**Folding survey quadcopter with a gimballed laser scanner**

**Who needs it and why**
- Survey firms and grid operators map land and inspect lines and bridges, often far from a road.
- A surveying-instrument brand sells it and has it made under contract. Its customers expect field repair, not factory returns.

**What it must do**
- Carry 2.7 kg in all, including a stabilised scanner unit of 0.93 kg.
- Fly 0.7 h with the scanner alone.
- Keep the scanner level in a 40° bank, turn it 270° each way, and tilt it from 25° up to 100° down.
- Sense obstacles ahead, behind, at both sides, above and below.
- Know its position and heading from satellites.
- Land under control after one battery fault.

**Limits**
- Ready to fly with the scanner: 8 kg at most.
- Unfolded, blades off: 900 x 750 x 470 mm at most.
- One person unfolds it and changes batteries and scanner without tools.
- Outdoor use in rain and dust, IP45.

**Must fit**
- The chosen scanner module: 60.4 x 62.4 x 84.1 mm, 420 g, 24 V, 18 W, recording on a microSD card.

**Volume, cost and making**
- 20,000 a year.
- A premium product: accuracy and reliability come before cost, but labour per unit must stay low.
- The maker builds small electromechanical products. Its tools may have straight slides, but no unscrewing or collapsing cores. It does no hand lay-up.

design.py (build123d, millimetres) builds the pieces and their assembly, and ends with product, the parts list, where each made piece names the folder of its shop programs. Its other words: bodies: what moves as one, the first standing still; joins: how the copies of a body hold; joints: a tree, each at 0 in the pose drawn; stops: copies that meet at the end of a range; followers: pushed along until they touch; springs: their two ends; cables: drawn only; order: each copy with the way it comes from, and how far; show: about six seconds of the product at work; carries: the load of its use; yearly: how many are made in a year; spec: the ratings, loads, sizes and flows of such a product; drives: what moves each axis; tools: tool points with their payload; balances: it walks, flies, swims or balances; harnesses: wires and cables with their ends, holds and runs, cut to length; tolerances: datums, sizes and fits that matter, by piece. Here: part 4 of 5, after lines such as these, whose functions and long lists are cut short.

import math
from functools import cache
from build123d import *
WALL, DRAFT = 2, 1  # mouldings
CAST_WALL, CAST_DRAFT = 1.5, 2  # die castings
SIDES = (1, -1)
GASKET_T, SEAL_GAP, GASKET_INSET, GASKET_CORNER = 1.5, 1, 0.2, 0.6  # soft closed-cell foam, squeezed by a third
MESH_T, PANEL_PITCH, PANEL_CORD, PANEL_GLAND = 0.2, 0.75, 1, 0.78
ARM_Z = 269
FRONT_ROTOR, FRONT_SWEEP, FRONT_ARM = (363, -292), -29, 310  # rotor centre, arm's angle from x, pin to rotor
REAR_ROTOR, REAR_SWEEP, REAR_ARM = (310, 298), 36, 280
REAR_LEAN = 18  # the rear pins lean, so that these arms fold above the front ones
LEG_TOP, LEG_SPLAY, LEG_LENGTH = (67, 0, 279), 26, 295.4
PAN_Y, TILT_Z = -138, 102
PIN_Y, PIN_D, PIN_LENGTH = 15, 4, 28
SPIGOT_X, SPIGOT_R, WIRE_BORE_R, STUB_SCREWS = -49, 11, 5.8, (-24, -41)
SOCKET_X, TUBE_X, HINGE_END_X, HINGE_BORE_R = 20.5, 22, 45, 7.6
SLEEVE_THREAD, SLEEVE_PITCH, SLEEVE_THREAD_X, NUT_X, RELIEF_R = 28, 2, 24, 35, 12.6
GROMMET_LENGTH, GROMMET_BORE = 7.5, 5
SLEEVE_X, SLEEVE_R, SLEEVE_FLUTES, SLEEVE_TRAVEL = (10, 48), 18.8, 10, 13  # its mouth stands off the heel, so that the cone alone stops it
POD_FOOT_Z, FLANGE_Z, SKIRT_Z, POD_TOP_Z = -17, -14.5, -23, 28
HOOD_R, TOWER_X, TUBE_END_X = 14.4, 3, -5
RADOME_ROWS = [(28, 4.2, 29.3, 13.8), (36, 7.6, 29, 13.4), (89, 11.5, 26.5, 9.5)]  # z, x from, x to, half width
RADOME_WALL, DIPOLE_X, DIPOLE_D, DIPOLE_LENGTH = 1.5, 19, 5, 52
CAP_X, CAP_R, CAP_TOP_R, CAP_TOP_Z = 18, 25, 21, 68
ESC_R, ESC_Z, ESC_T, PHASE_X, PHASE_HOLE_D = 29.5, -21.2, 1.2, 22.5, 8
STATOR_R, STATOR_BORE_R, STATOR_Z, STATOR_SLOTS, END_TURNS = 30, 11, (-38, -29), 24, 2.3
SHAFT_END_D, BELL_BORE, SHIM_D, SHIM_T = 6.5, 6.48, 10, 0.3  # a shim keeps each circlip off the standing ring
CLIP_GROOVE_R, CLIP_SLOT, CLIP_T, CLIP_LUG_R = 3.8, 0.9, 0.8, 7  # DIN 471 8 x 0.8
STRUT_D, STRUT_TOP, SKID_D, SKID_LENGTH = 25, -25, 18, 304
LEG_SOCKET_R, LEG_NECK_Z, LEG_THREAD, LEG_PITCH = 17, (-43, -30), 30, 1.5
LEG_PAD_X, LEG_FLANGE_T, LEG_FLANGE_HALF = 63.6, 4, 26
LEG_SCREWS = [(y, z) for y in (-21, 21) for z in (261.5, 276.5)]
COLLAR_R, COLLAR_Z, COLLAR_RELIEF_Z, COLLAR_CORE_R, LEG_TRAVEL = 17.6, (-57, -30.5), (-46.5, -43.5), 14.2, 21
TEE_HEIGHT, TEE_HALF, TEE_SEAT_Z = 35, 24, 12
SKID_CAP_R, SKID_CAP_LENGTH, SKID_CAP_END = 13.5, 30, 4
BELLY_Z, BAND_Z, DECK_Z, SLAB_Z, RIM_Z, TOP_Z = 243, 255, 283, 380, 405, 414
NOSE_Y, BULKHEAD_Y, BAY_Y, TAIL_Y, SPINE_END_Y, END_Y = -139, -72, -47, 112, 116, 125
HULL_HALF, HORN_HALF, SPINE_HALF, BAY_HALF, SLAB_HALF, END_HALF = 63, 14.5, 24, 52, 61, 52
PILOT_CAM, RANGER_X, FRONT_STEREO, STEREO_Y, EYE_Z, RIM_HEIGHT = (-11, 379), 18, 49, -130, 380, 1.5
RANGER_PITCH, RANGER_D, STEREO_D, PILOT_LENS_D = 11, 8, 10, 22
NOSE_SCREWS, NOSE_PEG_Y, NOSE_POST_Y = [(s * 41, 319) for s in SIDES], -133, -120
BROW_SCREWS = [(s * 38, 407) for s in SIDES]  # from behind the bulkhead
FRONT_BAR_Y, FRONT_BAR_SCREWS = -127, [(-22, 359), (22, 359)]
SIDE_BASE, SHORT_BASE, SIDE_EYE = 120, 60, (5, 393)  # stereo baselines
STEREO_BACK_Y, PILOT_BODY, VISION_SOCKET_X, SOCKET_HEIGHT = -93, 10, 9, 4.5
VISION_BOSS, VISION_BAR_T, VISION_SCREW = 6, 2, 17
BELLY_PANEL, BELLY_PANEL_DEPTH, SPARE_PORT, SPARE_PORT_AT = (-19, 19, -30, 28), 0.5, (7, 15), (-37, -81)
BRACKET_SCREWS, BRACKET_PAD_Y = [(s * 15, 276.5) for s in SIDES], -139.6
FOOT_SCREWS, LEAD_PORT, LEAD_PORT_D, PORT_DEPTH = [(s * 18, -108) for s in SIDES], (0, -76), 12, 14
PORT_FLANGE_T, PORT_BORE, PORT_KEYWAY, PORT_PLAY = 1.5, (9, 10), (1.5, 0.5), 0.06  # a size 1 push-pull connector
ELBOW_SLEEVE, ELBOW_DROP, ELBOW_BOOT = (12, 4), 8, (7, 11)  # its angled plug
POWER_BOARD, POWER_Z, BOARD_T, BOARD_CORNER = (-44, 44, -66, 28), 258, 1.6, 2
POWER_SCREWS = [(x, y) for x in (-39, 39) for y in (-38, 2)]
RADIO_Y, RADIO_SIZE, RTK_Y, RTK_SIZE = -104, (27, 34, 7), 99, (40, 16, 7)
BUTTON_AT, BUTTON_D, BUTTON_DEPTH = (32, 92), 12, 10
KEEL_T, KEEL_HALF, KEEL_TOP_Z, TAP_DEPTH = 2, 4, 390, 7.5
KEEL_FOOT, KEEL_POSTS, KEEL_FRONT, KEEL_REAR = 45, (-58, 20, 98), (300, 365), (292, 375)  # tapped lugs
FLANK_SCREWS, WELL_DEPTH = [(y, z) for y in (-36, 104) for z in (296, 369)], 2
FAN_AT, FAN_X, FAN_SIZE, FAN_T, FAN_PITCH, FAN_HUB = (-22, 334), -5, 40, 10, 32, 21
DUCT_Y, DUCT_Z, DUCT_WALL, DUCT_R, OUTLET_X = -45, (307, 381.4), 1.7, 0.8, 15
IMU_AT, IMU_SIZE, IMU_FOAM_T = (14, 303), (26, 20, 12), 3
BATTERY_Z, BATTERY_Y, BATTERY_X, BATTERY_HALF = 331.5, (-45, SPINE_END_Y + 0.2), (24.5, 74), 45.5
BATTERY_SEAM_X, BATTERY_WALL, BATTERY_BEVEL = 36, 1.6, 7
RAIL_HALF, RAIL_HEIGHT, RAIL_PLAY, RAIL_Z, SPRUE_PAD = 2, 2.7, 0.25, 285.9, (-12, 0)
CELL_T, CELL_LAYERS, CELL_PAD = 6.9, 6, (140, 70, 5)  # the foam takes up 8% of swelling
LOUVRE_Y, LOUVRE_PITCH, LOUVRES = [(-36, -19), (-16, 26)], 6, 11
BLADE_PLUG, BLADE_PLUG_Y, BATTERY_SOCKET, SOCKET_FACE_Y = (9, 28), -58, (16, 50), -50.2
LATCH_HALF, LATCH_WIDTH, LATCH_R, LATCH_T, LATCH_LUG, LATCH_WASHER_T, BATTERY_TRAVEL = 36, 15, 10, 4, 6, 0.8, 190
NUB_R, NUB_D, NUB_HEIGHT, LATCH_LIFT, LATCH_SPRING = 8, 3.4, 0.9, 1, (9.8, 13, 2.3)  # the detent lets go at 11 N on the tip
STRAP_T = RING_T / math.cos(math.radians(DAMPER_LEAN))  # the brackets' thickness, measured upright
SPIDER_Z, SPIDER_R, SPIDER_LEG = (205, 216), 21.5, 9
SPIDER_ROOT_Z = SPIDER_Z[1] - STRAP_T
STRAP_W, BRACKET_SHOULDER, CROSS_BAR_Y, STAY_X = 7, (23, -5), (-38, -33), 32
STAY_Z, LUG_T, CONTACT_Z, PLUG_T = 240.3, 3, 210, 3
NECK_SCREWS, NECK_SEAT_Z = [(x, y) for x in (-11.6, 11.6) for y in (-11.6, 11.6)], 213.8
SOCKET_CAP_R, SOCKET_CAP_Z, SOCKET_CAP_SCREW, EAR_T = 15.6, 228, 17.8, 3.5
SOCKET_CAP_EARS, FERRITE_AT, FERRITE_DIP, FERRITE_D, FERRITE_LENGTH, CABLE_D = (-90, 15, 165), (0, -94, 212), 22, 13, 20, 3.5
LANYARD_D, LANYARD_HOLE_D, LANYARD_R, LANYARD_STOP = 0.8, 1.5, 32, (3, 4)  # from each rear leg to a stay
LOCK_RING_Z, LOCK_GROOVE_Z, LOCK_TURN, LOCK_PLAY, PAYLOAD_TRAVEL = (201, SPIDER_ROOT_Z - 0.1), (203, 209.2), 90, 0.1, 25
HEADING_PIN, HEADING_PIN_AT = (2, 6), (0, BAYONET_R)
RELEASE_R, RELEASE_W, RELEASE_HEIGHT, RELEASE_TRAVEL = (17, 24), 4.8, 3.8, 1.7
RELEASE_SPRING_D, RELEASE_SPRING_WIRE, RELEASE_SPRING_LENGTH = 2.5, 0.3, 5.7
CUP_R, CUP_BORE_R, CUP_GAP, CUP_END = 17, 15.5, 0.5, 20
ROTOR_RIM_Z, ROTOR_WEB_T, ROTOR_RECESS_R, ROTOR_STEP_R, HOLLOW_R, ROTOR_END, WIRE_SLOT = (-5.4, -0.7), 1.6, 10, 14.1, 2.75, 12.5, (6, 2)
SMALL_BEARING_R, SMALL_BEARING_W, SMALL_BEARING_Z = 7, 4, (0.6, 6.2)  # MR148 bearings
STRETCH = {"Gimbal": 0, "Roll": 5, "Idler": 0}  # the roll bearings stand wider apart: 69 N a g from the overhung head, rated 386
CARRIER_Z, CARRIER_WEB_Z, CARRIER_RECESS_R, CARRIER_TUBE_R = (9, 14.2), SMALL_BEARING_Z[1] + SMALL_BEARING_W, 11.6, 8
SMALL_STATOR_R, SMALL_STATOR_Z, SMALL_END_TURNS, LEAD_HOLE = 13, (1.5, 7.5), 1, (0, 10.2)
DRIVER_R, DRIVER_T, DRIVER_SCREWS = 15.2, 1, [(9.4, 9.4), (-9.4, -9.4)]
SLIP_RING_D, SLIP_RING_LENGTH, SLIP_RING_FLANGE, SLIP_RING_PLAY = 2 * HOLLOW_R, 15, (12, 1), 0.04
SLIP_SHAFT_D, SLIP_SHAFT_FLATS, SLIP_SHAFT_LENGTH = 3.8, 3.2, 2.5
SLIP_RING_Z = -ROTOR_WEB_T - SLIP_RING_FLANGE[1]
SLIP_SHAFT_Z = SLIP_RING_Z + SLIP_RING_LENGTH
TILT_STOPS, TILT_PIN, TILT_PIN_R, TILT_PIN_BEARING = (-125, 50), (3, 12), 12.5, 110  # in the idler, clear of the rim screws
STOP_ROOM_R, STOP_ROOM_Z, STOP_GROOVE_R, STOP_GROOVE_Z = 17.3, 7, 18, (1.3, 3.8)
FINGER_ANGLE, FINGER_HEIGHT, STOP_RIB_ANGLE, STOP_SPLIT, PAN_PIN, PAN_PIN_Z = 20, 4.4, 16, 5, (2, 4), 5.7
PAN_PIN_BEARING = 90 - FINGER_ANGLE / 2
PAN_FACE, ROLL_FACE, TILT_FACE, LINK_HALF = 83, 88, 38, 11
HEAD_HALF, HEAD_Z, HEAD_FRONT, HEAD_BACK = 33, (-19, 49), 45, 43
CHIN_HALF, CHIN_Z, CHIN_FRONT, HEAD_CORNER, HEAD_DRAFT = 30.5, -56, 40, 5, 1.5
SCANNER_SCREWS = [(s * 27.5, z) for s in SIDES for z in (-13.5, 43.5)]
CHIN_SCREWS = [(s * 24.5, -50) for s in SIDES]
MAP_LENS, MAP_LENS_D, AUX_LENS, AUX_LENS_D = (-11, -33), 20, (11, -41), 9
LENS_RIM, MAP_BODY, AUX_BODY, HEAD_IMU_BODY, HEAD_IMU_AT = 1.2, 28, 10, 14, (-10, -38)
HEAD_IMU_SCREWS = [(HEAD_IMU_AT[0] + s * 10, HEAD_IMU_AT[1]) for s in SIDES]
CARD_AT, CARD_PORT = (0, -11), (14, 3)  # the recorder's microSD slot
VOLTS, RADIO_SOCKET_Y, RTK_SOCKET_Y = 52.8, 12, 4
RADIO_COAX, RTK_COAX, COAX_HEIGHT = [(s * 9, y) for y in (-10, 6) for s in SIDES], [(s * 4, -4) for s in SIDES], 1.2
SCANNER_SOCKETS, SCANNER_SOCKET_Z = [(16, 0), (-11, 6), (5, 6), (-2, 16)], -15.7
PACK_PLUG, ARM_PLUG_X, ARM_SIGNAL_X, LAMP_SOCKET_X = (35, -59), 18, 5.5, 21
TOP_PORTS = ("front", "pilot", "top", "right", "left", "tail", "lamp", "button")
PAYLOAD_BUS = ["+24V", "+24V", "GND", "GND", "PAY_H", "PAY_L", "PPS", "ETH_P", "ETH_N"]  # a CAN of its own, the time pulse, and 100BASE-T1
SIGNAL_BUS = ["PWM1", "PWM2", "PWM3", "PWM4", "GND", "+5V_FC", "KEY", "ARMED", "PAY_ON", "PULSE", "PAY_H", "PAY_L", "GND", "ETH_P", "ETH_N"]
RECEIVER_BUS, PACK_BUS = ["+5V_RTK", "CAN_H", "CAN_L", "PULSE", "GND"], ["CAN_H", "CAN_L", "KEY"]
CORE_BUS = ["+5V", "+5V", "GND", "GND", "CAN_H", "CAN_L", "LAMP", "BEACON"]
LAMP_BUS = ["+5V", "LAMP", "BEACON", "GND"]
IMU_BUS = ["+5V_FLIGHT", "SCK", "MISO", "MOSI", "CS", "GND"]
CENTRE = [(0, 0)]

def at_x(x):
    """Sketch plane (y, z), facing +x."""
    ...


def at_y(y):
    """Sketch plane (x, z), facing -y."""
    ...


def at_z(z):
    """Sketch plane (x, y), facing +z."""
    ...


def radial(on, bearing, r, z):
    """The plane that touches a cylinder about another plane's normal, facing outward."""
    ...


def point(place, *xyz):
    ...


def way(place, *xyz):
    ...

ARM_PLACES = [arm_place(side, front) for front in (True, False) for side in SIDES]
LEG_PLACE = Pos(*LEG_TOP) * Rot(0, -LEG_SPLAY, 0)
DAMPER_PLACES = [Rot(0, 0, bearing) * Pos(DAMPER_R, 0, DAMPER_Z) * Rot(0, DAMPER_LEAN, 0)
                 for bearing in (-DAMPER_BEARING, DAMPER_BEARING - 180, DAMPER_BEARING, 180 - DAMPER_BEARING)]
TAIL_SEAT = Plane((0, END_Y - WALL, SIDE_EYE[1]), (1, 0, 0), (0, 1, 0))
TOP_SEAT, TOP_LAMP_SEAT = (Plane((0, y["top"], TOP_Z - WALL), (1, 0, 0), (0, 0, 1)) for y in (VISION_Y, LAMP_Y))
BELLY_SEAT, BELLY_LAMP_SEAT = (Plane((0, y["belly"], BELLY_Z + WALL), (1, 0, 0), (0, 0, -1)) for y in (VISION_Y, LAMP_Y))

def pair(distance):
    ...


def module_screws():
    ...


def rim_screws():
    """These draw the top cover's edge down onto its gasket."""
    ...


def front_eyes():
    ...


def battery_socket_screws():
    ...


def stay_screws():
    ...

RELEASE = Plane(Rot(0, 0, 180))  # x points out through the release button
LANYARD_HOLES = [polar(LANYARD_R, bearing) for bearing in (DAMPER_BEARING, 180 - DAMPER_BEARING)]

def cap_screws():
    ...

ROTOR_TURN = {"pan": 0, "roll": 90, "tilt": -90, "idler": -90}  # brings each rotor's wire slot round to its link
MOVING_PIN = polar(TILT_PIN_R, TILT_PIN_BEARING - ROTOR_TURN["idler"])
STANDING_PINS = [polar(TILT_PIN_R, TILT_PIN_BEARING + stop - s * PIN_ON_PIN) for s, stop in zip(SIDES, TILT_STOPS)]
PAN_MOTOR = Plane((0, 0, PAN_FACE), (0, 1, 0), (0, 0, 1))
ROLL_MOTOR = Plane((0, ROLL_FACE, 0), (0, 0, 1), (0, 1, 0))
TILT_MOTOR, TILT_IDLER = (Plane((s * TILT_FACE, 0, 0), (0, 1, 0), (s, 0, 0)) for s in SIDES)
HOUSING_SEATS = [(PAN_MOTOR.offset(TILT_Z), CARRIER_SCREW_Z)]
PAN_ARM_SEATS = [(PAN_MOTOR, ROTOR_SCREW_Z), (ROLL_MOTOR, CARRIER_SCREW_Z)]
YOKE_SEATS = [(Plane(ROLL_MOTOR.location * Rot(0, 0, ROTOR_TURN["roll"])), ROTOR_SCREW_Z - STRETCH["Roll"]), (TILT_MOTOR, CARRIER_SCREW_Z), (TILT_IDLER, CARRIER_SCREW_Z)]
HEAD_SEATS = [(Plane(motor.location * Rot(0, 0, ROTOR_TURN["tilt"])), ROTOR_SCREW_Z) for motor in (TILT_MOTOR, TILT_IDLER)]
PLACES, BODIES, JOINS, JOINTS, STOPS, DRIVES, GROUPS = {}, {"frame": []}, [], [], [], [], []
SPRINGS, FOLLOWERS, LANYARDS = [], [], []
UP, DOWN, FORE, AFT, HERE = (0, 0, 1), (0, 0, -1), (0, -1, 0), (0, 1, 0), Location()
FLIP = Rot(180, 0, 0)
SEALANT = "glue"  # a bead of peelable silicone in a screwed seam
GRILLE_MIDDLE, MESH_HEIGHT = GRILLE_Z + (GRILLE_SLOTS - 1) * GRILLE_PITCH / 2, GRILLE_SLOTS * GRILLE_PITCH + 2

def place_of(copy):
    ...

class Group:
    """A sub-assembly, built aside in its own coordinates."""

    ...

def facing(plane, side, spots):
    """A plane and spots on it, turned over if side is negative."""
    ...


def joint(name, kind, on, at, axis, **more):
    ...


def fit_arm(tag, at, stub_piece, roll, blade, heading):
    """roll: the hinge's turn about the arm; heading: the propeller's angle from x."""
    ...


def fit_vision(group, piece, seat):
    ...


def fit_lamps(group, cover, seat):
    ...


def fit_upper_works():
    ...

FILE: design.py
def fit_covers(craft):
    for s, piece in zip(SIDES, ("Left flank", "Right flank")):
        flank = Group(piece.lower())
        cover = flank.put(piece)
        flank.put("Intake mesh", (-s, 0, 0), 40, at_x(s * (BAY_HALF - WALL - MESH_T / 2) - MESH_T / 2).location * Pos((BULKHEAD_Y + BAY_Y) / 2 - 0.5, GRILLE_MIDDLE), join=(cover, "glue"))
        flank.gasket("Tail", Plane((0, TAIL_Y - SEAL_GAP / 2, 0), (s, 0, 0), (0, -s, 0)), AFT, cover)
        fit_vision(flank, "Side vision module", Plane((s * (SLAB_HALF - WALL), *SIDE_EYE), (0, 1, 0), (s, 0, 0)))
        craft.take(flank, path=[[0, 0, RAIL_HEIGHT + 0.3], [s * 90, 0, 0]])
        craft.screws("Cover screw", *facing(at_x(s * (SPINE_HALF - WELL_DEPTH)), s, FLANK_SCREWS))
    nose = Group("nose")
    nose.put("Nose cover")
    bar = nose.sealed("Front vision module", AFT, 80, [(at_y(STEREO_Y + 0.5), front_eyes()[0], STEREO_D), (at_y(NOSE_Y - 2.3), front_eyes()[1], RANGER_D)])
    nose.screws("Sensor screw", *facing(at_y(FRONT_BAR_Y + VISION_BAR_T), -1, FRONT_BAR_SCREWS))
    JOINS.append([nose.sealed("Pilot camera", AFT, 80, [(at_y(NOSE_Y - 3), [PILOT_CAM], PILOT_LENS_D)]), bar, "glue"])
    craft.take(nose, path=[[0, 0, WALL], [0, -90, 0]])
    craft.screws("Nose screw", at_y(NOSE_PEG_Y), NOSE_SCREWS)
    craft.screws("Hull screw", *facing(at_y(BULKHEAD_Y), -1, BROW_SCREWS))
    tail = Group("tail")
    cover = tail.put("Tail cover")
    for s in SIDES:
        tail.put("Tail mesh", FORE, 20, at_y(SPINE_END_Y - WALL).location * Pos(s * OUTLET_X, GRILLE_MIDDLE), join=(cover, "glue"))
    fit_vision(tail, "Short vision module", TAIL_SEAT)
    craft.take(tail, AFT, 40)
    craft.screws("Cover screw", *facing(at_y(SPINE_END_Y), -1, [(0, z) for z in KEEL_REAR]))
    top = Group("top")
    cover = top.put("Top cover")
    fit_vision(top, "Short vision module", TOP_SEAT)
    fit_lamps(top, cover, TOP_LAMP_SEAT)
    top.panel_unit("Power button", Plane((*BUTTON_AT, TOP_Z)))
    top.gasket("Top", at_z(RIM_Z - SEAL_GAP / 2), DOWN, cover)
    craft.take(top, UP, 40)
    craft.screws("Cover screw", at_z(TOP_Z), [(0, y) for y in KEEL_POSTS])
    craft.screws("Clamp screw", at_z(TOP_Z), rim_screws())


def fit_leg(craft, side, tag):
    at = Rot(0, 0, 90 - 90 * side) * LEG_PLACE
    socket = craft.put("Leg socket", (side, 0, 0), 30, at)
    craft.screws("Foot screw", *facing(at_x(side * (LEG_PAD_X + LEG_FLANGE_T)), side, LEG_SCREWS))
    leg, foot = Group(f"{tag} leg", at, f"{tag} leg"), Pos(0, 0, -LEG_LENGTH)
    tee = leg.put("Skid tee", place=foot)
    skid = leg.put("Skid", AFT, SKID_LENGTH / 2 + 30, foot * Pos(0, SKID_LENGTH / 2) * Rot(90, 0, 0), join=(tee, "glue"))
    for s in SIDES:
        leg.put("Skid cap", (0, s, 0), 35, foot * Pos(0, s * (SKID_LENGTH / 2 + SKID_CAP_END)) * Rot(s * 90, 0, 0), join=(skid, "glue"))
    strut = leg.put("Leg strut", UP, 35, foot * Pos(0, 0, TEE_SEAT_Z), join=(tee, "glue"))
    collar = leg.put("Leg collar", UP, 45, body=f"{tag} collar")
    ferrule = leg.put("Leg ferrule", UP, 45, join=(strut, "glue"))
    craft.take(leg, way(at, *DOWN), 30)
    mouth, undone = at * Pos(0, 0, LEG_NECK_Z[0]), 360 * LEG_TRAVEL / LEG_PITCH
    joint(f"{tag} collar", "screw", "frame", mouth, DOWN, pitch=LEG_PITCH, range=[0, undone], comes_out=True)
    joint(f"{tag} leg", "slide", "frame", mouth, DOWN, range=[0, LEG_TRAVEL], comes_out=True, lifted=True, holds_by=[collar, ferrule], after={f"{tag} collar": undone})
    STOPS.append({"joint": f"{tag} leg", "at": 0, "between": [ferrule, socket]})


def fit_bayonet(mount, spider):
    slot = RELEASE.offset(SPIDER_ROOT_Z).location
    coil = slot * Pos(RELEASE_R[0] - RELEASE_TRAVEL, 0, RELEASE_HEIGHT - RELEASE_SPRING_D / 2 - 0.05) * Rot(0, 90, 0)
    spring = mount.put("Release spring", DOWN, 15, coil)
    button = mount.put("Release button", DOWN, 15, slot, "release")
    neck = Group("neck", mount.at)
    neck.put("Heading pin", DOWN, 15, Pos(*HEADING_PIN_AT, LOCK_GROOVE_Z[0] + LOCK_PLAY), join=(neck.put("Payload neck"), "press"))
    ring = neck.put("Lock ring", UP, 20, body="lock ring", turn={"at": [0, PAN_Y, SPIDER_Z[0]], "axis": list(UP), "angle": LOCK_TURN})
    mount.take(neck, DOWN, 35)
    mount.screws("Mount screw", at_z(NECK_SEAT_Z), NECK_SCREWS)
    joint("release", "slide", "frame", mount.at * coil * Pos(0, 0, RELEASE_SPRING_LENGTH), DOWN, range=[0, RELEASE_TRAVEL])
    joint("lock ring", "hinge", "frame", Pos(0, PAN_Y, LOCK_GROOVE_Z[1]), UP, range=[0, LOCK_TURN], holds_by=[button, ring], after={"release": RELEASE_TRAVEL})
    SPRINGS.append({"copy": spring, "from": ["frame", point(mount.at * coil, 0, 0, 0)], "to": ["release", point(mount.at * coil, 0, 0, RELEASE_SPRING_LENGTH)]})
    STOPS.extend({"joint": "release", "at": at, "between": [button, other]} for at, other in ((0, ring), (RELEASE_TRAVEL, spider)))
    STOPS.extend({"joint": "lock ring", "at": at, "between": [ring, button]} for at in (0, LOCK_TURN))


def fit_lanyards(mount):
    """Slack steel wires that catch the spider if its dampers tear."""
    for (x, y), (u, v) in zip(LANYARD_HOLES, pair(STAY_X)):
        mount.put("Lanyard stop", DOWN, 10, Pos(x, y, SPIDER_ROOT_Z) * FLIP)
        mount.put("Lanyard stop", UP, 10, Pos(u, v, BELLY_Z))
        spots = [(x, y, SPIDER_ROOT_Z - LANYARD_STOP[1]), (x, y, SPIDER_Z[1] + 1), (u, v, BELLY_Z - STRAP_T - 1), (u, v, BELLY_Z + LANYARD_STOP[1])]
        LANYARDS.append({"d": LANYARD_D, "finish": "steel", "through": [["frame", point(mount.at, *spot), list(UP)] for spot in spots]})


def fit_mount(craft):
    mount = Group("mount", Pos(0, PAN_Y))
    spider = mount.put("Spider")
    fit_bayonet(mount, spider)
    mount.put("Payload socket", UP, 20, join=(spider, "glue"))
    mount.put("Socket cap", UP, 20)
    mount.screws("Cap screw", at_z(SPIDER_Z[1] + EAR_T), cap_screws())
    for place in DAMPER_PLACES:
        mount.put("Damper", way(place, *UP), 20, place, join=(spider, "snap"))
    for k, piece in ((1, "Rear bracket"), (0, "Front bracket")):
        lean = way(DAMPER_PLACES[2 * k], *UP)
        bracket = mount.put(piece, (0, *lean[1:]), 40)
        JOINS.extend([f"Damper-{2 * k + n}", bracket, "snap"] for n in (1, 2))
    mount.screws("Mount screw", at_y(CROSS_BAR_Y[0]), stay_screws())
    fit_lanyards(mount)
    craft.take(mount, (0, -1, -1), 40)
    craft.screws("Hull screw", at_y(BRACKET_PAD_Y - LUG_T), BRACKET_SCREWS)
    craft.screws("Foot screw", *facing(at_z(BELLY_Z - STRAP_T), -1, FOOT_SCREWS))
    craft.put("Cable plug", DOWN, 15, Pos(*LEAD_PORT, BELLY_Z - PORT_FLANGE_T), join=("Payload port-1", "snap"))
    craft.put("Ferrite", DOWN, 30, FERRITE)


def fit_slip_ring(motor, rotor, driver):
    """Its case is bonded into the rotor with epoxy; its shaft stands still with the driver board."""
    case, shaft = motor.step([motor.copy("Slip ring case", HERE, "pan"), motor.copy("Slip ring shaft", HERE, None)], DOWN, 25)
    bush = motor.put("Slip ring bush", UP, 15, Pos(0, 0, CARRIER_Z[1] + DRIVER_T), join=(driver, SEALANT))
    JOINS.extend([[case, rotor, "glue"], [shaft, bush, SEALANT]])


def fit_gimbal_motor(name, plane, stator_body, rotor_body, kind="Gimbal"):
    at, driven, shift = GIMBAL * plane.location, kind != "Idler", Pos(0, 0, -STRETCH[kind])
    rotor = Group(f"{name} rotor", at * Rot(0, 0, ROTOR_TURN[name]), rotor_body)
    shaft = rotor.put(f"{kind} rotor")
    motor = Group(f"{name} motor", at, stator_body)
    carrier = motor.put("Stator carrier" if kind == "Gimbal" else f"{kind} carrier")
    for z, come in ((SMALL_BEARING_Z[1], UP), (SMALL_BEARING_Z[0] - STRETCH[kind], DOWN))[:1 + driven]:
        JOINS.append([motor.bearing("Gimbal bearing", z, come, carrier, rotor_body), shaft, "glue"])
    if driven:
        by = [motor.put("Gimbal stator", DOWN, 20, shift, join=(carrier, "glue")), rotor.put("Gimbal magnets", UP, 25, shift, join=(shaft, "glue"))]
        DRIVES.append({"joint": name, "by": by, "rated": 0.08, "peak": 0.22, "speed": 90})  # 13 and 35 kPa of shear in the air gap
    else:
        rotor.put("Tilt stop pin", UP, 20, Pos(*MOVING_PIN, ROTOR_RIM_Z[0]), join=(shaft, "press"))
        for spot in STANDING_PINS:
            motor.put("Tilt stop pin", DOWN, 20, Pos(*spot, CARRIER_Z[1]) * FLIP, join=(carrier, "press"))
    motor.take(rotor, DOWN, 25)
    motor.put("Shim", UP, 15, Pos(0, 0, CARRIER_WEB_Z), rotor_body)
    motor.put("Circlip", UP, 15, Pos(0, 0, CARRIER_WEB_Z + SHIM_T), rotor_body, (shaft, "snap"))
    if driven:
        motor.put("Encoder ring", UP, 15, Pos(0, 0, CARRIER_WEB_Z + SHIM_T + CLIP_SLOT), rotor_body, (shaft, "glue"))
        driver = motor.put("Gimbal driver", UP, 15, Pos(0, 0, CARRIER_Z[1]))
        motor.screws("Driver screw", at_z(CARRIER_Z[1] + DRIVER_T), DRIVER_SCREWS)
        if name == "pan":
            fit_slip_ring(motor, shaft, driver)
    return motor


def fit_pan_top():
    top, motor = Group("pan top", Pos(0, PAN_Y), "payload"), at_z(TILT_Z + PAN_FACE)
    housing = top.put("Pan housing")
    ring = top.put("Stop ring", DOWN, 15, motor.location * Rot(0, 0, PAN_PIN_BEARING), "stop ring")
    top.take(fit_gimbal_motor("pan", PAN_MOTOR, "payload", "pan"), DOWN, 30)
    top.seat_screws(HOUSING_SEATS)
    tip = radial(motor, PAN_PIN_BEARING, CUP_BORE_R - 0.1, PAN_PIN_Z)
    pin = top.put("Pan stop pin", tuple(tip.z_dir), 10, tip.location, join=(housing, "press"))
    top.put("Payload plug", UP, 15, join=(housing, "glue"))
    swing = round(180 - STOP_RIB_ANGLE / 2 - math.degrees(PAN_PIN[0] / 2 / (CUP_BORE_R + 0.2)), 1)
    joint("payload", "slide", "frame", Pos(0, PAN_Y, CONTACT_Z - 2), DOWN, range=[0, PAYLOAD_TRAVEL], comes_out=True, holds_by=["Lock ring-1", housing],
          after={"release": RELEASE_TRAVEL, "lock ring": LOCK_TURN})
    STOPS.append({"joint": "payload", "at": 0, "between": [housing, "Payload neck-1"]})
    joint("stop ring", "hinge", "payload", GIMBAL * PAN_MOTOR.offset(STOP_GROOVE_Z[0] + 1).location, UP, range=[-swing, swing])
    FOLLOWERS.append({"joint": "stop ring", "between": [ring, "Left pan arm-1"], "pushed": True})
    STOPS.extend({"joint": "stop ring", "at": s * swing, "between": [ring, pin]} for s in SIDES)
    return top


def fit_payload():
    payload = Group("payload", GIMBAL, "tilt")
    shell = payload.put("Head front")
    payload.put("Scanner window", FORE, 10, join=(shell, "glue"))
    payload.put("Auxiliary camera", AFT, 60, join=(shell, "glue"))
    payload.sealed("Mapping camera", AFT, 60, [(at_y(-CHIN_FRONT - LENS_RIM), [MAP_LENS], MAP_LENS_D)])
    payload.screws("Gimbal screw", at_y(-CHIN_FRONT), CHIN_SCREWS)
    payload.put("Laser scanner", AFT, 60)
    payload.screws("Gimbal screw", at_y(-HEAD_FRONT), SCANNER_SCREWS)
    payload.take(fit_gimbal_motor("tilt", TILT_MOTOR, "roll", "tilt"), AFT)
    payload.take(fit_gimbal_motor("idler", TILT_IDLER, "roll", "tilt", "Idler"), AFT)
    back = Group("head back", GIMBAL, "tilt")
    back.put("Head back", join=(shell, SEALANT))
    back.put("Head inertial unit", FORE, 50)
    back.screws("Gimbal screw", *facing(at_y(HEAD_BACK), -1, HEAD_IMU_SCREWS))
    payload.take(back, AFT)
    payload.screws("Gimbal screw", *facing(at_y(HEAD_BACK), -1, SCANNER_SCREWS))
    payload.put("Card door", AFT, 10, at_y(HEAD_BACK).location * Pos(*CARD_AT) * FLIP, join=("Head back-1", "press"))
    payload.seat_screws(HEAD_SEATS)
    payload.put("Yoke half", DOWN, 70, Rot(0, 180, 0), "roll")
    payload.take(fit_gimbal_motor("roll", ROLL_MOTOR, "pan", "roll", "Roll"), UP, 40)
    payload.put("Yoke half", UP, 70, HERE, "roll", ("Yoke half-1", SEALANT))
    payload.seat_screws(YOKE_SEATS, "roll")
    payload.put("Left pan arm", (1, 0, 0), 40, body="pan")
    payload.take(fit_pan_top(), UP, 20)
    payload.put("Right pan arm", (-1, 0, 0), 40, body="pan", join=("Left pan arm-1", SEALANT))
    payload.seat_screws(PAN_ARM_SEATS, "pan")
    joint("pan", "hinge", "payload", GIMBAL * PAN_MOTOR.offset(5).location, UP, range=[-320, 320])  # at power-up it finds its turn by running to a stop
    joint("roll", "hinge", "pan", GIMBAL * ROLL_MOTOR.offset(5).location, UP, range=[-45, 45])
    joint("tilt", "hinge", "roll", GIMBAL * TILT_MOTOR.offset(5).location, DOWN, range=[-120, 45])
    return payload

def fit_batteries(craft):
    for s, tag, socket in zip(SIDES, ("left battery", "right battery"), ("Battery socket-1", "Battery socket-2")):
        pack = Group(tag, Pos(0, 0, BATTERY_Z) * Rot(0, 90 - 90 * s, 0), tag)
        lid = pack.put("Battery lid")
        cells = pack.put("Cell stack", (1, 0, 0), 30, join=(lid, "glue"))
        pack.put("Cell pad", (1, 0, 0), 30, at_x(BATTERY_X[0] + BATTERY_WALL + CELL_LAYERS * CELL_T).location * Pos(sum(BATTERY_Y) / 2 + 2.5, 0), join=(cells, "glue"))
        case = Group(f"{tag} case", pack.at, tag)
        shell, louvres = case.put("Battery case", join=(lid, "weld")), (LOUVRE_Y[0][0] + LOUVRE_Y[1][1]) / 2
        case.put("Pack mesh", (-1, 0, 0), 50, at_x(BATTERY_X[1] - BATTERY_WALL - MESH_T).location * Pos(louvres, 0), join=(shell, "glue"))
        pack.take(case, (1, 0, 0), 50)
        craft.take(pack, AFT, BATTERY_TRAVEL)
        joint(tag, "slide", "frame", Pos(s * BATTERY_SEAM_X, 0, BATTERY_Z), AFT, range=[0, BATTERY_TRAVEL], comes_out=True, after={"latch.turn": 90})
        STOPS.append({"joint": tag, "at": 0, "between": [cells, socket]})
    pivot, top = Plane((0, BATTERY_Y[1], BATTERY_Z), (1, 0, 0), (0, 1, 0)), LATCH_T + LATCH_SPRING[2]
    latch = craft.put("Battery latch", AFT, 20, pivot.location, "latch")
    spring = craft.put("Latch spring", AFT, 20, pivot.offset(LATCH_T).location)
    keeper = craft.put("Latch washer", AFT, 20, pivot.offset(top).location)
    craft.screws("Long screw", pivot.offset(top + LATCH_WASHER_T), CENTRE)
    joint("latch", "turn-slide", "frame", pivot.offset(2).location, DOWN, range={"turn": [0, 90], "slide": [-LATCH_LIFT, 0]}, holds_by=[latch, "Tail cover-1"])
    SPRINGS.append({"copy": spring, "from": ["frame", point(pivot.location, 0, 0, top)], "to": ["latch", point(pivot.location, 0, 0, LATCH_T)]})
    FOLLOWERS.append({"joint": "latch.slide", "between": [latch, "Tail cover-1"], "toward": 1})
    STOPS.extend({"joint": "latch.turn", "at": angle, "between": [latch, "Tail cover-1"]} for angle in (0, 90))
    STOPS.append({"joint": "latch.slide", "at": -LATCH_LIFT, "between": [latch, keeper]})


def fit_aircraft():
    craft = Group("aircraft")
    belly = craft.put("Belly")
    craft.panel_unit("Payload port", Plane(Pos(*LEAD_PORT, BELLY_Z) * FLIP), FLIP)
    craft.put("Chin mesh", UP, join=(belly, "glue"))
    craft.put("Port cover", DOWN, 10, Pos(*SPARE_PORT_AT, BELLY_Z) * FLIP, join=(belly, "press"))
    for piece, s in (("Bow", 1), ("Stern", 1), ("Side", 1), ("Side", -1)):
        craft.gasket(piece, Plane((0, 0, ARM_Z), (s, 0, 0), (0, 0, s)), UP, belly)
    fit_vision(craft, "Short vision module", BELLY_SEAT)
    fit_lamps(craft, belly, BELLY_LAMP_SEAT)
    craft.put("Radio module", UP, 40, Pos(0, RADIO_Y, BELLY_Z + WALL))
    craft.put("Satellite receiver", UP, 40, Pos(0, RTK_Y, BELLY_Z + WALL))
    craft.screws("Sensor screw", at_z(BELLY_Z + WALL + RADIO_SIZE[2]), module_screws())
    craft.put("Power board", UP, 40, Pos(0, 0, POWER_Z))
    craft.screws("Hull screw", at_z(POWER_Z + BOARD_T), POWER_SCREWS)
    for at, (tag, *arm) in zip(ARM_PLACES, ARMS):
        craft.take(fit_arm(tag, at, *arm), UP, 20)
    spots = [point(at, x, 0)[:2] for at in ARM_PLACES for x in STUB_SCREWS]
    craft.screws("Cover screw", *facing(at_z(BAND_Z), -1, spots))
    craft.take(fit_upper_works(), UP, 40)
    craft.screws("Cover screw", at_z(DECK_Z), spots)
    fit_covers(craft)
    for side, tag in zip(SIDES, ("left", "right")):
        fit_leg(craft, side, tag)
    fit_mount(craft)
    craft.take(fit_payload(), DOWN, PAYLOAD_TRAVEL)  # with the lock ring turned open
    fit_batteries(craft)
    return [*GROUPS, *craft.steps]


GIMBAL, FERRITE = Pos(0, PAN_Y, TILT_Z), Pos(*FERRITE_AT) * Rot(-90 - FERRITE_DIP, 0, 0)
ARMS = [("front left", "Front stub", 0, "CW blade", 8), ("front right", "Front stub", 180, "CCW blade", 15),
        ("rear left", "Left rear stub", 180 - REAR_LEAN, "CCW blade", -35), ("rear right", "Right rear stub", REAR_LEAN, "CW blade", 25)]
STOW_TURN = {"front left": 75, "front right": -98, "rear left": -45, "rear right": 55}
ORDER = fit_aircraft()


def copies(piece, shape):
    return [place * shape for place in PLACES[piece]]


# 52.8 V, 60 A peak: two packs, each with its own cut-off -> XT60 -> ideal diodes on the power board -> XT30 -> arm harnesses
#     -> four speed controllers (held to 18 A by their shunts) -> phase leads -> rotor motors. Once the packs agree within 0.5 V,
#     arming bridges both diodes, and the rotors brake into the cells: 19 A lifts the bus by 1 V.
# 24 V, 1.4 A, fused at 2 A, and off until the flight controller asks for it: converter on the power board -> payload lead -> keyed port -> payload cable
#     -> pan driver -> slip ring -> roll and tilt drivers (all three 1 A peak, with Hall encoders) -> laser scanner, which gives 5 V to its cameras and inertial unit.
# 5 V, 5 A: converter on the power board -> fan, belly lamps, satellite receiver, and by the core link -> core board -> six vision
#     modules, pilot camera, radio, top lamps; each lead has a 0.75 A resettable fuse. The flight controller has a second converter of its own.
# Off, the packs give nothing. The button pulls their KEY line, on which they precharge the bus and close their cut-offs, or open them.
# Each speed controller has a DShot line of its own, with the aircraft's CAN (250 kbit/s, which bears the arms' stubs) as its backup.
# The payload has a CAN of its own, the receiver's time pulse, and Ethernet to the vision processor and so to the radio.
CUT_LENGTHS = {
    "front left arm": [41, 40, 85, 372, 60, 80, 50], "front left phases": [45], "front right arm": [41, 40, 85, 372, 60, 80, 50],
    "front right phases": [45], "rear left arm": [41, 40, 80, 342, 80, 95, 80, 50, 75, 100, 90], "rear left phases": [45],
    "rear right arm": [41, 40, 80, 342, 80, 95, 80, 50, 75, 100, 90], "rear right phases": [45], "pack 1": [23], "pack 1 data": [50], "pack 2": [23],
    "pack 2 data": [50], "core link": [110], "signal link": [140], "fan": [50], "inertial": [24], "radio": [105, 55], "belly vision": [150], "belly lamps": [60],
    "receiver": [95], "payload lead": [50], "front lead": [95, 60], "pilot lead": [95, 60], "top lead": [115], "right lead": [75], "left lead": [70],
    "tail lead": [55], "lamp lead": [95], "button lead": [85], "payload cable": [49, 130], "tilt phases": [6], "roll phases": [11],
    "pan phases": [6], "plug to pan": [30], "pan to slip ring": [32], "slip ring to roll": [31, 115], "roll to tilt": [140], "tilt to scanner": [66], "mapping lead": [26],
    "auxiliary lead": [50], "head lead": [80],
}
COLOURS = {"+5V": "red", "+24V": "orange", "PACK": "red", "GND": "black", "CAN_H": "yellow", "CAN_L": "green", "PAY_H": "yellow", "PAY_L": "green", "U": "yellow", "V": "blue", "W": "brown"}
CAN, PHASES, FINE, LEFT, RIGHT = ["CAN_H", "CAN_L"], list("UVW"), "AWG30 silicone", (1, 0, 0), (-1, 0, 0)
LAMP_LEAD, LABEL, HARNESSES = ["+5V>+5V_LAMP", *LAMP_BUS[1:]], "numbered label on plug and socket", []


def usb(port):
    return [f"+5V_{port.upper()}", f"{port.upper()}_DM", f"{port.upper()}_DP", "GND"]


def on_board(copy, number, **more):
    return {"board": copy, "ref": f"J{number}", "keyed": LABEL, **more}


def on_unit(copy, by, at, out, row, place=HERE, **more):
    return {"on": copy, "by": by, "at": point(place, *at), "out": way(place, *out), "row": way(place, *row), "keyed": LABEL, **more}


def taped(copy, at, along, after):
    return {"by": "tape", "on": copy, "at": list(at), "along": list(along), "after": after}


def wires(nets, size=FINE, amps=0.3, start="a", end="b"):
    def colour(k, net):
        return next((name for stem, name in COLOURS.items() if net.startswith(stem)), ("white", "grey", "violet", "blue")[k % 4])

    return [[net, f"{start}.{k}", f"{end}.{k}", f"{size} {colour(k, net)}", amps if net[0] == "+" or net[:4] in ("GND", "PACK", *PHASES) else 0.02] for k, net in enumerate(nets, 1)]


def harness(name, after, ends, runs, cores, holds=None, cables=()):
    """runs: each a cover, then its ends, holds and the points that the fitter leads it by."""
    lengths, laid = iter(CUT_LENGTHS.get(name, [])), []
    for cover, *stations in runs:
        via = [item for station in stations[:-1] for item in ((station, next(lengths, 0)) if isinstance(station, str) else (list(station),))]
        laid.append({"via": [*via, stations[-1]], **({"cover": cover} if cover else {})})
    HARNESSES.append({"name": name, "after": after, "ends": ends, "holds": holds or {}, "runs": laid, "wires": cores, "cables": list(cables)})


def link(name, after, start, end, cores, *stations, cover="twisted", **holds):
    harness(name, after, {"a": start, "b": end}, [(cover, "a", *stations, "b")], cores, holds)


def wire_arm(k, at, tag):
    front, s = k < 3, SIDES[(k - 1) % 2]
    pod, esc, fitted = at * Pos(FRONT_ARM if front else REAR_ARM, 0, 0), f"Speed controller-{k}", {"after": f"@{tag} arm"}
    aerial, foot = (f"Link antenna-{k}", RADOME_ROWS[-1][0] - RADOME_WALL - DIPOLE_LENGTH) if front else (f"Satellite antenna-{k - 2}", POD_TOP_Z + WALL + 3)
    ends = {"supply": on_board(esc, 1), "command": on_board(esc, 2),
            "power": on_board("Power board-1", 4 + k, fitted_in_place=True, **fitted), "can": on_board("Power board-1", 8 + k, fitted_in_place=True, **fitted),
            "radio": on_unit("Radio module-1", "U.FL", (*RADIO_COAX[k - 1], RADIO_SIZE[2] + COAX_HEIGHT), UP, AFT, place_of("Radio module-1"), exit=[s, 0, 0], **fitted)}
    holds = {"pod": {"by": f"Tube grommet-{k}", "at": point(pod, TUBE_END_X - GROMMET_LENGTH / 2), "along": way(at, *RIGHT)},
             "stub": {"by": f"Stub grommet-{k}", "at": point(at, SPIGOT_X + GROMMET_LENGTH / 2), "along": way(at, *RIGHT)}}
    runs = [(None, "supply", point(pod, 12, 6, -7), "pod"), ("twisted", "command", point(pod, 12, -6, -7), "pod"), (None, "aerial", point(pod, 12, -8, 18), point(pod, 25, -6, 6), point(pod, 16, -3, -2), "pod"),
            ("braid", "pod", point(at, TUBE_X), point(at, 0), "stub"), (None, "stub", "power"), ("twisted", "stub", "can")]
    cables = [{"kind": "coax", "d": 1.13, "from": "aerial", "to": "radio"}]
    if front:
        ends["aerial"] = on_unit(aerial, "lead", (DIPOLE_X, 0, foot), DOWN, AFT, pod)
        runs.append((None, "stub", "radio"))
    else:
        ends |= {name: on_unit(aerial, "solder", (CAP_X, y, foot), DOWN, AFT, pod) for name, y in (("aerial", -3), ("helix", 3))}
        ends["receiver"] = on_unit("Satellite receiver-1", "U.FL", (*RTK_COAX[k - 3], RTK_SIZE[2] + COAX_HEIGHT), UP, AFT, place_of("Satellite receiver-1"), exit=[s, 0, 0], **fitted)
        holds |= {name: taped("Belly-1", (s * (HULL_HALF - WALL - 1.2), y, 262), FORE, **fitted) for name, y in (("aft", 45), ("fore", -45))}
        runs += [(None, "helix", point(pod, 12, 8, 18), point(pod, 25, 6, 6), point(pod, 16, 2, 0), "pod"), (None, "stub", "receiver"),
                 (None, "stub", (s * 40, 78, 266), "aft", (s * 49.5, 22, 263), (s * 49.5, -22, 263), "fore", (s * 48, -84, 258), "radio")]
        cables.append({"kind": "coax", "d": 1.13, "from": "helix", "to": "receiver"})
    # All the joints on the speed controller are soldered, cropped and varnished from below, before the motor closes the pod.
    harness(f"{tag} arm", esc, ends, runs, [["VBAT", "supply.1", "power.2", "AWG18 silicone red", 6.5], ["GND", "supply.2", "power.1", "AWG18 silicone black", 6.5],
                                            *wires([*CAN, f"PWM>PWM{k}"], start="command", end="can")], holds, cables)
    link(f"{tag} phases", esc, on_unit(f"Rotor stator-{k}", "lead", (PHASE_X, 0, STATOR_Z[1] + END_TURNS), UP, AFT, pod, pitch=2.1), on_board(esc, 3),
         wires(PHASES, "AWG16 PTFE", 9.5), point(pod, PHASE_X, 0, -18), point(pod, 17, 0, -6), cover=None)


def wire_hull():
    power, core, closed, floor = "Power board-1", "Core board-1", {"after": "@deck"}, BELLY_Z + WALL
    for k, s in enumerate(SIDES, 1):
        socket, low = f"Battery socket-{k}", BATTERY_Z - BATTERY_SOCKET[1] / 2
        link(f"pack {k}", "@deck", on_unit(socket, "lead", (s * BATTERY_SEAM_X, PACK_PLUG[1] - 1, low), DOWN, (-s, 0, 0), pitch=7.2), on_board(power, k),
             wires(["GND", f"PACK{k}"], "AWG14 silicone", 10), cover=None)
        link(f"pack {k} data", "@deck", on_unit(socket, "lead", (s * (BATTERY_SEAM_X - 4), BAY_Y - 6, low), DOWN, LEFT), on_board(power, 2 + k), wires(PACK_BUS), (s * 19, -53, 284))
    link("core link", "@deck", on_board(power, 14), on_board(core, 9), wires(CORE_BUS, "AWG24 silicone", 1.9), (14, -26, 296), (13, -22, 345), cover="braid")
    link("signal link", power, on_board(power, 18), on_board(core, 13, **closed), wires(SIGNAL_BUS, "AWG28 PTFE"), (8, -31, 284), (18, -16, 293), (19, -5, 292), (18, 14, 288), (16, 45, 290))
    link("fan", "@deck", on_unit("Fan frame-1", "lead", (FAN_X - 5, FAN_AT[0], FAN_AT[1] - FAN_SIZE / 2), DOWN, LEFT), on_board(power, 15), wires(["+5V_FAN", "GND"], amps=0.2))
    link("inertial", "Inertial module-1", on_unit("Inertial module-1", "lead", (10, IMU_AT[0] + IMU_SIZE[0] / 2, IMU_AT[1]), AFT, LEFT), on_board(core, 12), wires(IMU_BUS, amps=0.1), cover=None)
    link("radio", power, on_unit("Radio module-1", "JST GH 4", (0, RADIO_Y + RADIO_SOCKET_Y, floor + RADIO_SIZE[2] + SOCKET_HEIGHT), UP, LEFT), on_board(core, 10, **closed), wires(usb("radio"), amps=0.4),
         (6, -75, 274), (8, -32, 276), (7, -22, 288), "web", (10, -16, 335), web=taped("Centre frame-1", (KEEL_T / 2 + 1.2, -20, 304), UP, "@deck"))
    link("belly vision", power, vision_socket("Short vision module-1"), on_board(core, 11, **closed), wires(usb("belly")), (7, 30, 272), (5, -14, 272), (14, -21, 286), (16, -13, 324))
    link("belly lamps", power, on_board("Lamp board-1", 1), on_board(power, 17), wires(LAMP_LEAD, amps=0.4), (38, 66, 257))
    link("receiver", power, on_unit("Satellite receiver-1", "JST GH 5", (0, RTK_Y + RTK_SOCKET_Y, floor + RTK_SIZE[2] + SOCKET_HEIGHT), UP, LEFT), on_board(power, 16),
         wires(RECEIVER_BUS, amps=0.2), (-6, 92, 267), (-32, 58, 260))
    link("payload lead", power, on_unit("Payload port-1", "lead", (*LEAD_PORT, BELLY_Z + PORT_DEPTH), UP, LEFT), on_board(power, 13), wires(PAYLOAD_BUS, "AWG28 silicone", 0.8),
         (0, -65, 277))


def vision_socket(copy):
    return on_unit(copy, "JST GH 4", (VISION_SOCKET_X, 0, -VISION_BOSS - VISION_BAR_T - SOCKET_HEIGHT), DOWN, LEFT, place_of(copy))


def wire_sensors():
    bar = FRONT_BAR_Y + VISION_BAR_T
    leads = {"front": (on_unit("Front vision module-1", "JST GH 4", (RANGER_X, bar + SOCKET_HEIGHT, EYE_Z), AFT, LEFT), "@nose", (22, BULKHEAD_Y, 387), "tape", (17, 6, 394)),
             "pilot": (on_unit("Pilot camera-1", "JST GH 4", (PILOT_CAM[0], bar + PILOT_BODY + SOCKET_HEIGHT, PILOT_CAM[1]), AFT, LEFT), "@nose", (-9, BULKHEAD_Y, 392), (-7, -52, 393), "tape", (8, 12, 397)),
             "top": (vision_socket("Short vision module-3"), None, (25, -22, 388), (40, 10, 387), (22, 32, 396)),
             "right": (vision_socket("Side vision module-2"), "@right flank", (-20, 32, 395), (2, 42, 396)),
             "left": (vision_socket("Side vision module-1"), "@left flank", (28, 30, 398), (16, 48, 397)),
             "tail": (vision_socket("Short vision module-2"), "@tail", (8, 75, 396)),
             "lamp": (on_board("Lamp board-2", 1), None, (46, 66, 398), (39, 88, 390), (20, 76, 394)),
             "button": (on_unit("Power button-1", "lead", (*BUTTON_AT, TOP_Z - BUTTON_DEPTH), DOWN, LEFT), None, (45, 98, 390), (32, 108, 388), (16, 92, 394))}
    tapes = {"front": {"tape": taped("Left flank-1", (30, -28, SLAB_Z + 3.3), AFT, "@nose")}, "pilot": {"tape": taped("Centre frame-1", (0, -22, KEEL_TOP_Z + 1.2), AFT, "@nose")}}
    for k, port in enumerate(TOP_PORTS, 1):
        end, cover, *points = leads[port]
        nets = {"lamp": LAMP_LEAD, "button": ["KEY", "GND"]}.get(port) or usb(port)
        link(f"{port} lead", end["on"] if cover else "@tail", end, on_board("Core board-1", k, **({"after": cover} if cover else {})), wires(nets), *points, **tapes.get(port, {}))


def wire_payload():
    cores, under, plug = wires(PAYLOAD_BUS, "AWG30 PTFE", 0.7)[:4] + wires(PAYLOAD_BUS, "AWG32 PTFE")[4:], SCANNER_SOCKET_Z, "Cable plug-1"
    harness("payload cable", "Payload socket-1", {"a": on_unit("Payload socket-1", "lead", (0, PAN_Y - 3, SPIDER_Z[1] + 3.5), AFT, LEFT),
                                        "b": on_unit("Payload port-1", f"push-pull {len(cores)}", (0, ELBOW_BOOT[1], -ELBOW_DROP), AFT, LEFT, place_of(plug), drawn=plug, after=plug)},
            [(None, "a", "ferrite", (0, -49, 194), (0, -28, 214), (0, -47, 234), "b")], [],
            {"ferrite": {"by": "Ferrite-1", "at": list(FERRITE_AT), "along": way(FERRITE, *UP), "after": "Ferrite-1"}},
            [{"kind": f"{len(cores)}x0.05 screened PTFE twisted-pair data cable", "d": CABLE_D, "from": "a", "to": "b",
              "cores": [[net, str(k), str(k), size.split()[-1], amps] for k, (net, _, _, size, amps) in enumerate(cores, 1)]}])
    tilt, roll, pan = (f"Gimbal driver-{k}" for k in (1, 2, 3))
    for k, name in enumerate(("tilt", "roll", "pan"), 1):
        at = place_of(f"Gimbal stator-{k}")
        link(f"{name} phases", f"Gimbal driver-{k}", on_unit(f"Gimbal stator-{k}", "lead", (*LEAD_HOLE, SMALL_STATOR_Z[1] + SMALL_END_TURNS), UP, LEFT, at, pitch=0.75),
             on_board(f"Gimbal driver-{k}", 3, out=way(at, *DOWN)), wires(PHASES, "AWG30 PTFE", 0.5), cover=None)

    def socket(k, pins):
        return on_unit("Laser scanner-1", f"JST SH {pins}", (*SCANNER_SOCKETS[k], under), DOWN, AFT if k == 0 else LEFT, GIMBAL)

    def by(*points):
        return [point(GIMBAL, *p) for p in points]

    link("plug to pan", "Driver screw-6", on_unit("Payload plug-1", "solder", (-8.5, PAN_Y - 4, CONTACT_Z - PLUG_T), DOWN, LEFT, pitch=1), on_board(pan, 1), cores,
         *by((-8.5, 1, 101), (-5, 6, 103), (0, 10, 102.6), (0, 13.3, 100)), cover=None)
    motor = GIMBAL * PAN_MOTOR.location
    link("pan to slip ring", "Slip ring bush-1", on_board(pan, 2, fitted_in_place=True),
         on_unit("Slip ring shaft-1", "lead", (0, 0, SLIP_SHAFT_Z + SLIP_SHAFT_LENGTH), UP, AFT, motor), cores,
         *by((3, -0.9, 100), (7, -0.6, 101.5), (9.8, 3, 102.6), (6.5, 6, 103.2), (3, 3.6, 103.4), (0.6, 0.8, 102)))
    link("slip ring to roll", "@pan top", on_unit("Slip ring case-1", "lead", (0, 0, SLIP_RING_Z), DOWN, AFT, motor), on_board(roll, 1, fitted_in_place=True), cores,
         *by((0, 8, 76.4)), "tape", *by((0, 46, 77), (0, 99, 29)), tape=taped("Left pan arm-1", point(GIMBAL, 2.5, 28, 76.4), AFT, "@pan top"))
    link("roll to tilt", "@roll motor", on_board(roll, 2), on_board(tilt, 1, fitted_in_place=True), cores, *by((0, 98, 0), (0, 83, 0), (13, 78, 0), (34, 79, 0), (51, 59, 0)))
    link("tilt to scanner", "@tilt motor", on_board(tilt, 2), {**socket(0, len(cores)), "fitted_in_place": True}, cores, *by((48, 0, 0), (37, 0, 0), (29, 0, -13), (22, 0, -26)))
    wall = CAST_WALL - CHIN_FRONT
    for k, (copy, (x, z), y, out) in enumerate((("Mapping camera-1", MAP_LENS, wall + MAP_BODY, AFT), ("Auxiliary camera-1", AUX_LENS, wall + AUX_BODY, AFT),
                                                ("Head inertial unit-1", HEAD_IMU_AT, HEAD_BACK - CAST_WALL - HEAD_IMU_BODY, FORE)), 1):
        name = copy.split()[0].lower()
        link(f"{name} lead", "Laser scanner-1", on_unit(copy, "lead", (x, y, z), out, LEFT, GIMBAL), socket(k, 4), wires(usb(name), amps=0.6),
             *by((-4, 14, -47), (16, 16, -46), (16, 20, -32)) if out == FORE else [])


for number, (arm_at, arm_row) in enumerate(zip(ARM_PLACES, ARMS), 1):
    wire_arm(number, arm_at, arm_row[0])
wire_hull()
wire_sensors()
wire_payload()


# ======== Product ========
NYLON, CAST, WROUGHT = "PA6-GF30", "aluminium A380", "aluminium 6061-T6"
CARBON = "phenolic laminate"
GREY, BLACK, WEAVE, MASK = "#46464b plastic", "#2a2a2d plastic", "#1e1e21 plastic", "green plastic"
PAINT, DARK, ANODISED = "#424247 paint", "#1c1c1e paint", "#2e2e32 anodised"
SLIP_RING = f"flanged capsule slip ring {SLIP_RING_D} x {SLIP_RING_LENGTH} with leads, 9 gold ways, 48 V 1.5 A, one pair for 100 Mbit Ethernet"


def thread(male, d, pitch, start, end):
    return {"male": male, "d": d, "pitch": pitch, "from": list(start), "to": list(end)}


def tapped(d, pitch, on, spots, depth):
    return [thread(False, d, pitch, point(on.location, *spot, 0), point(on.location, *spot, depth)) for spot in spots]


def made(folder, material, finish, *threads):
    return {"folder": folder, "material": material, "finish": finish, **({"threads": list(threads)} if threads else {})}


def unit(name, material, finish, grams, **more):
    return {"bought": name, "material": material, "finish": finish, "grams": grams, **more}


def flying(turns, **moves):
    """The rotors after so many turns, each in its own sense, with the gimbal's moves."""
    return {**{f"{tag} rotor": 360 * turns * (1 if blade.startswith("CCW") else -1) for tag, _, _, blade, _ in ARMS}, **moves}


PIECES = {
    "Belly": made("belly", NYLON, GREY),
    "Deck": made("deck", NYLON, GREY),
    "Centre frame": made("centre_frame", CAST, "aluminium"),
    "Bulkhead": made("bulkhead", NYLON, GREY),
    "Left flank": made("left_flank", "PC-ABS", GREY),
    "Right flank": made("right_flank", "PC-ABS", GREY),
    "Nose cover": made("nose_cover", "PC-ABS", GREY),
    "Top cover": made("top_cover", "PC-ABS", GREY),
    "Tail cover": made("tail_cover", "PC-ABS", GREY),
    "Battery case": made("battery_case", "PC-ABS V0", GREY),
    "Battery lid": made("battery_lid", "PC-ABS V0", GREY),
    "Battery latch": made("battery_latch", NYLON, BLACK),
    "Lamp lens": made("lamp_lens", "PC", "clear"),
    "Isolator pad": made("isolator_pad", "foam", "black foam"),
    "Cell pad": made("cell_pad", "foam", "black foam"),
    "Thermal pad": made("thermal_pad", "silicone", "grey rubber"),
    "Bow gasket": made("bow_gasket", "foam", "black foam"),
    "Side gasket": made("side_gasket", "foam", "black foam"),
    "Stern gasket": made("stern_gasket", "foam", "black foam"),
    "Deck gasket": made("deck_gasket", "foam", "black foam"),
    "Nose gasket": made("nose_gasket", "foam", "black foam"),
    "Bulkhead gasket": made("bulkhead_gasket", "foam", "black foam"),
    "Tail gasket": made("tail_gasket", "foam", "black foam"),
    "Top gasket": made("top_gasket", "foam", "black foam"),
    "Socket gasket": made("socket_gasket", "foam", "black foam"),
    "Stub gasket": made("stub_gasket", "foam", "black foam"),
    "Power board": made("power_board", "FR4", MASK),
    "Core board": made("core_board", "FR4", MASK),
    "Lamp board": made("lamp_board", "FR4", MASK),
    "Speed controller": made("speed_controller", "FR4", MASK),
    "Gimbal driver": made("gimbal_driver", "FR4", MASK),
    "Front stub": made("front_stub", CAST, PAINT),
    "Left rear stub": made("left_rear_stub", CAST, PAINT),
    "Right rear stub": made("right_rear_stub", CAST, PAINT),
    "Hinge end": made("hinge_end", CAST, PAINT, thread(True, SLEEVE_THREAD, SLEEVE_PITCH, (SLEEVE_THREAD_X, 0, 0), (HINGE_END_X, 0, 0))),
    "Lock sleeve": made("lock_sleeve", NYLON, BLACK, thread(False, SLEEVE_THREAD, SLEEVE_PITCH, (NUT_X, 0, 0), (SLEEVE_X[1], 0, 0))),
    "Front arm tube": made("front_arm_tube", CARBON, WEAVE),
    "Rear arm tube": made("rear_arm_tube", CARBON, WEAVE),
    "Stub grommet": made("stub_grommet", "rubber EPDM", "black rubber"),
    "Tube grommet": made("tube_grommet", "rubber EPDM", "black rubber"),
    "Phase grommet": made("phase_grommet", "silicone", "black rubber"),
    "Insulator": made("insulator", "PET", "white plastic"),
    "Pod base": made("pod_base", NYLON, BLACK),
    "Pod cover": made("pod_cover", NYLON, BLACK),
    "Pod lens": made("pod_lens", "PC", "#f0b890 plastic"),
    "Radome": made("radome", "ASA", BLACK),
    "Antenna dish": made("antenna_dish", "ASA", BLACK),
    "Antenna cap": made("antenna_cap", "ASA", BLACK),
    "Motor base": made("motor_base", CAST, DARK),
    "Motor bell": made("motor_bell", CAST, DARK),
    "Motor shaft": made("motor_shaft", "stainless steel 420", "steel"),
    "Propeller hub": made("propeller_hub", CAST, DARK),
    "Hub plate": made("hub_plate", "aluminium 5052-H32", ANODISED),
    "CW blade": made("cw_blade", NYLON, BLACK),
    "CCW blade": made("ccw_blade", NYLON, BLACK),
    "Leg socket": made("leg_socket", CAST, PAINT, thread(True, LEG_THREAD, LEG_PITCH, (0, 0, LEG_NECK_Z[0]), (0, 0, LEG_NECK_Z[1] - 3))),
    "Leg collar": made("leg_collar", NYLON, BLACK, thread(False, LEG_THREAD, LEG_PITCH, (0, 0, COLLAR_Z[1]), (0, 0, COLLAR_RELIEF_Z[1]))),
    "Leg ferrule": made("leg_ferrule", NYLON, BLACK),
    "Leg strut": made("leg_strut", CARBON, WEAVE),
    "Skid": made("skid", CARBON, WEAVE),
    "Skid tee": made("skid_tee", NYLON, BLACK),
    "Skid cap": made("skid_cap", "rubber EPDM", "dark grey rubber"),
    "Front bracket": made("front_bracket", CAST, DARK),
    "Rear bracket": made("rear_bracket", CAST, DARK),
    "Spider": made("spider", CAST, PAINT),
    "Payload neck": made("payload_neck", WROUGHT, ANODISED),
    "Damper": made("damper", "silicone", "black rubber"),
    "Socket cap": made("socket_cap", "PC-ABS", GREY),
    "Pan housing": made("pan_housing", WROUGHT, ANODISED),
    "Lock ring": made("lock_ring", WROUGHT, ANODISED),
    "Release button": made("release_button", "acetal (POM)", BLACK),
    "Release spring": made("release_spring", "stainless steel 304", "steel"),
    "Stop ring": {**made("stop_ring", "acetal (POM)", "white plastic"), "flexible": True},
    "Gimbal rotor": made("gimbal_rotor", WROUGHT, "aluminium"),
    "Roll rotor": made("roll_rotor", WROUGHT, "aluminium"),
    "Idler rotor": made("idler_rotor", WROUGHT, "aluminium"),
    "Stator carrier": made("stator_carrier", WROUGHT, "aluminium"),
    "Roll carrier": made("roll_carrier", WROUGHT, "aluminium"),
    "Idler carrier": made("idler_carrier", WROUGHT, "aluminium"),
    "Slip ring bush": made("slip_ring_bush", "silicone", "black rubber"),
    "Left pan arm": made("left_pan_arm", CAST, PAINT),
    "Right pan arm": made("right_pan_arm", CAST, PAINT),
    "Yoke half": made("yoke_half", CAST, PAINT),
    "Head front": made("head_front", CAST, PAINT),
    "Head back": made("head_back", CAST, PAINT),
    "Card door": made("card_door", "silicone", "dark grey rubber"),
    "Port cover": made("port_cover", "silicone", "black rubber"),
    "Rotor stator": unit("frameless brushless outrunner motor 6009, 24 slots, 28 poles, 130 KV, 52 V 750 W peak", "electrical steel, copper", "copper", 115),
    "Rotor magnets": unit("frameless brushless outrunner motor 6009, 24 slots, 28 poles, 130 KV, 52 V 750 W peak", "NdFeB, steel", "steel", 36),
    "Motor bearing outer ring": {"bought": "BEARING 688"},
    "Motor bearing inner ring": {"bought": "BEARING 688"},
    "Circlip": unit("shaft circlip DIN 471 8 x 0.8, groove 7.6 x 0.9", "stainless spring steel", "steel", 0.235, flexible=True),
    "Shim": unit("shim ring 8 x 10 x 0.3", "stainless steel", "steel", 0.07),
    "Hinge pin": {"bought": f"ISO2338 {PIN_D}x{PIN_LENGTH}", "finish": "steel", "material": "stainless steel 304"},
    "Tilt stop pin": {"bought": "ISO2338 {}x{}".format(*TILT_PIN)},
    "Pan stop pin": {"bought": "ISO2338 {}x{}".format(*PAN_PIN)},
    "Heading pin": {"bought": "ISO2338 {}x{}".format(*HEADING_PIN)},
    "Hinge bush": unit("wrapped composite bush 4 x 5.5 x 4", "steel, bronze, PTFE", "bronze", 0.3),
    "Hinge spring": unit("two disc springs 4.2 x 10 x 0.6 in series, rims outward, free height 1.7, 410 N at 1.4", "stainless spring steel", "steel", 0.6),
    "Hinge washer": unit("friction washer 4.2 x 10 x 1.4", "phenolic laminate", "black plastic", 0.13),
    "Blade washer": unit("PTFE washer 7.4 x 13 x 0.5", "PTFE", "white plastic", 0.1),
    "Wave washer": unit("light wave spring washer 7.4 x 13 x 0.15, free height 1.2, 25 N at 0.5", "stainless spring steel", "steel", 0.1),
    "Latch washer": unit("large washer 3.2 x 13 x 0.8", "stainless steel", "blackened steel", 0.7),
    "Latch spring": unit("crest-to-crest wave spring 9.8 x 13, free height 4.3, solid 0.9, 10 N/mm", "stainless spring steel", "steel", 0.35),
    "Link antenna": unit("sleeve dipole antenna 2.4 and 5.8 GHz with coax lead", "brass", "brass", 4),
    "Satellite antenna": unit("helical GNSS antenna with 2.4 GHz link element and two feed pins", "plastic, copper", "copper", 24),
    "Front vision module": unit("stereo camera and infrared rangefinder module, 98 baseline, 5 V 1.5 W", "magnesium, glass", "black plastic", 30),
    "Side vision module": unit("stereo camera and infrared rangefinder module, 120 baseline, 5 V 1.5 W", "magnesium, glass", "black plastic", 18),
    "Short vision module": unit("stereo camera and infrared rangefinder module, 60 baseline, 5 V 1.5 W", "magnesium, glass", "black plastic", 14),
    "Pilot camera": unit("pilot camera module, 145 degrees, 5 V 1 W", "plastic, glass", "#14202a plastic", 18),
    "Radio module": unit("video and control radio module, four U.FL ports, 5 V 2 W", "shielded board", "steel", 16),
    "Satellite receiver": unit("dual-antenna RTK receiver module with time pulse, 5 V 0.8 W", "shielded board", "steel", 9),
    "Inertial module": unit("dual inertial sensor module with barometers and compasses, 5 V 0.5 W", "aluminium", "aluminium", 16),
    "Computer module": unit("vision processor module 30 x 30, castellated, with USB and 100BASE-T1, 5 V 4 W", "shielded board", "steel", 7),
    "Fan frame": unit("axial fan 40 x 40 x 10, 5 V, 11 m3/h", "PBT-GF30", "black plastic", 9.9),
    "Fan rotor": unit("axial fan 40 x 40 x 10, 5 V, 11 m3/h", "PBT-GF30", "dark grey plastic", 6.8),
    "Cell stack": unit("lithium polymer battery 12S, 52.8 V 5935 mAh 274 Wh, with fuse, protection board (key input, precharge, two-way cut-off), thermistor and a blade plug whose poles are symmetric", "lithium polymer cells", "dark grey plastic", 1260),
    "Battery socket": unit("blade battery socket 60 V 40 A with floating contacts and leads", "PBT-GF30 V0, copper", "black plastic", 16, threads=tapped(3, 0.5, at_y(BULKHEAD_Y), [(0, z - BATTERY_Z) for _, z in battery_socket_screws()[:2]], -8)),
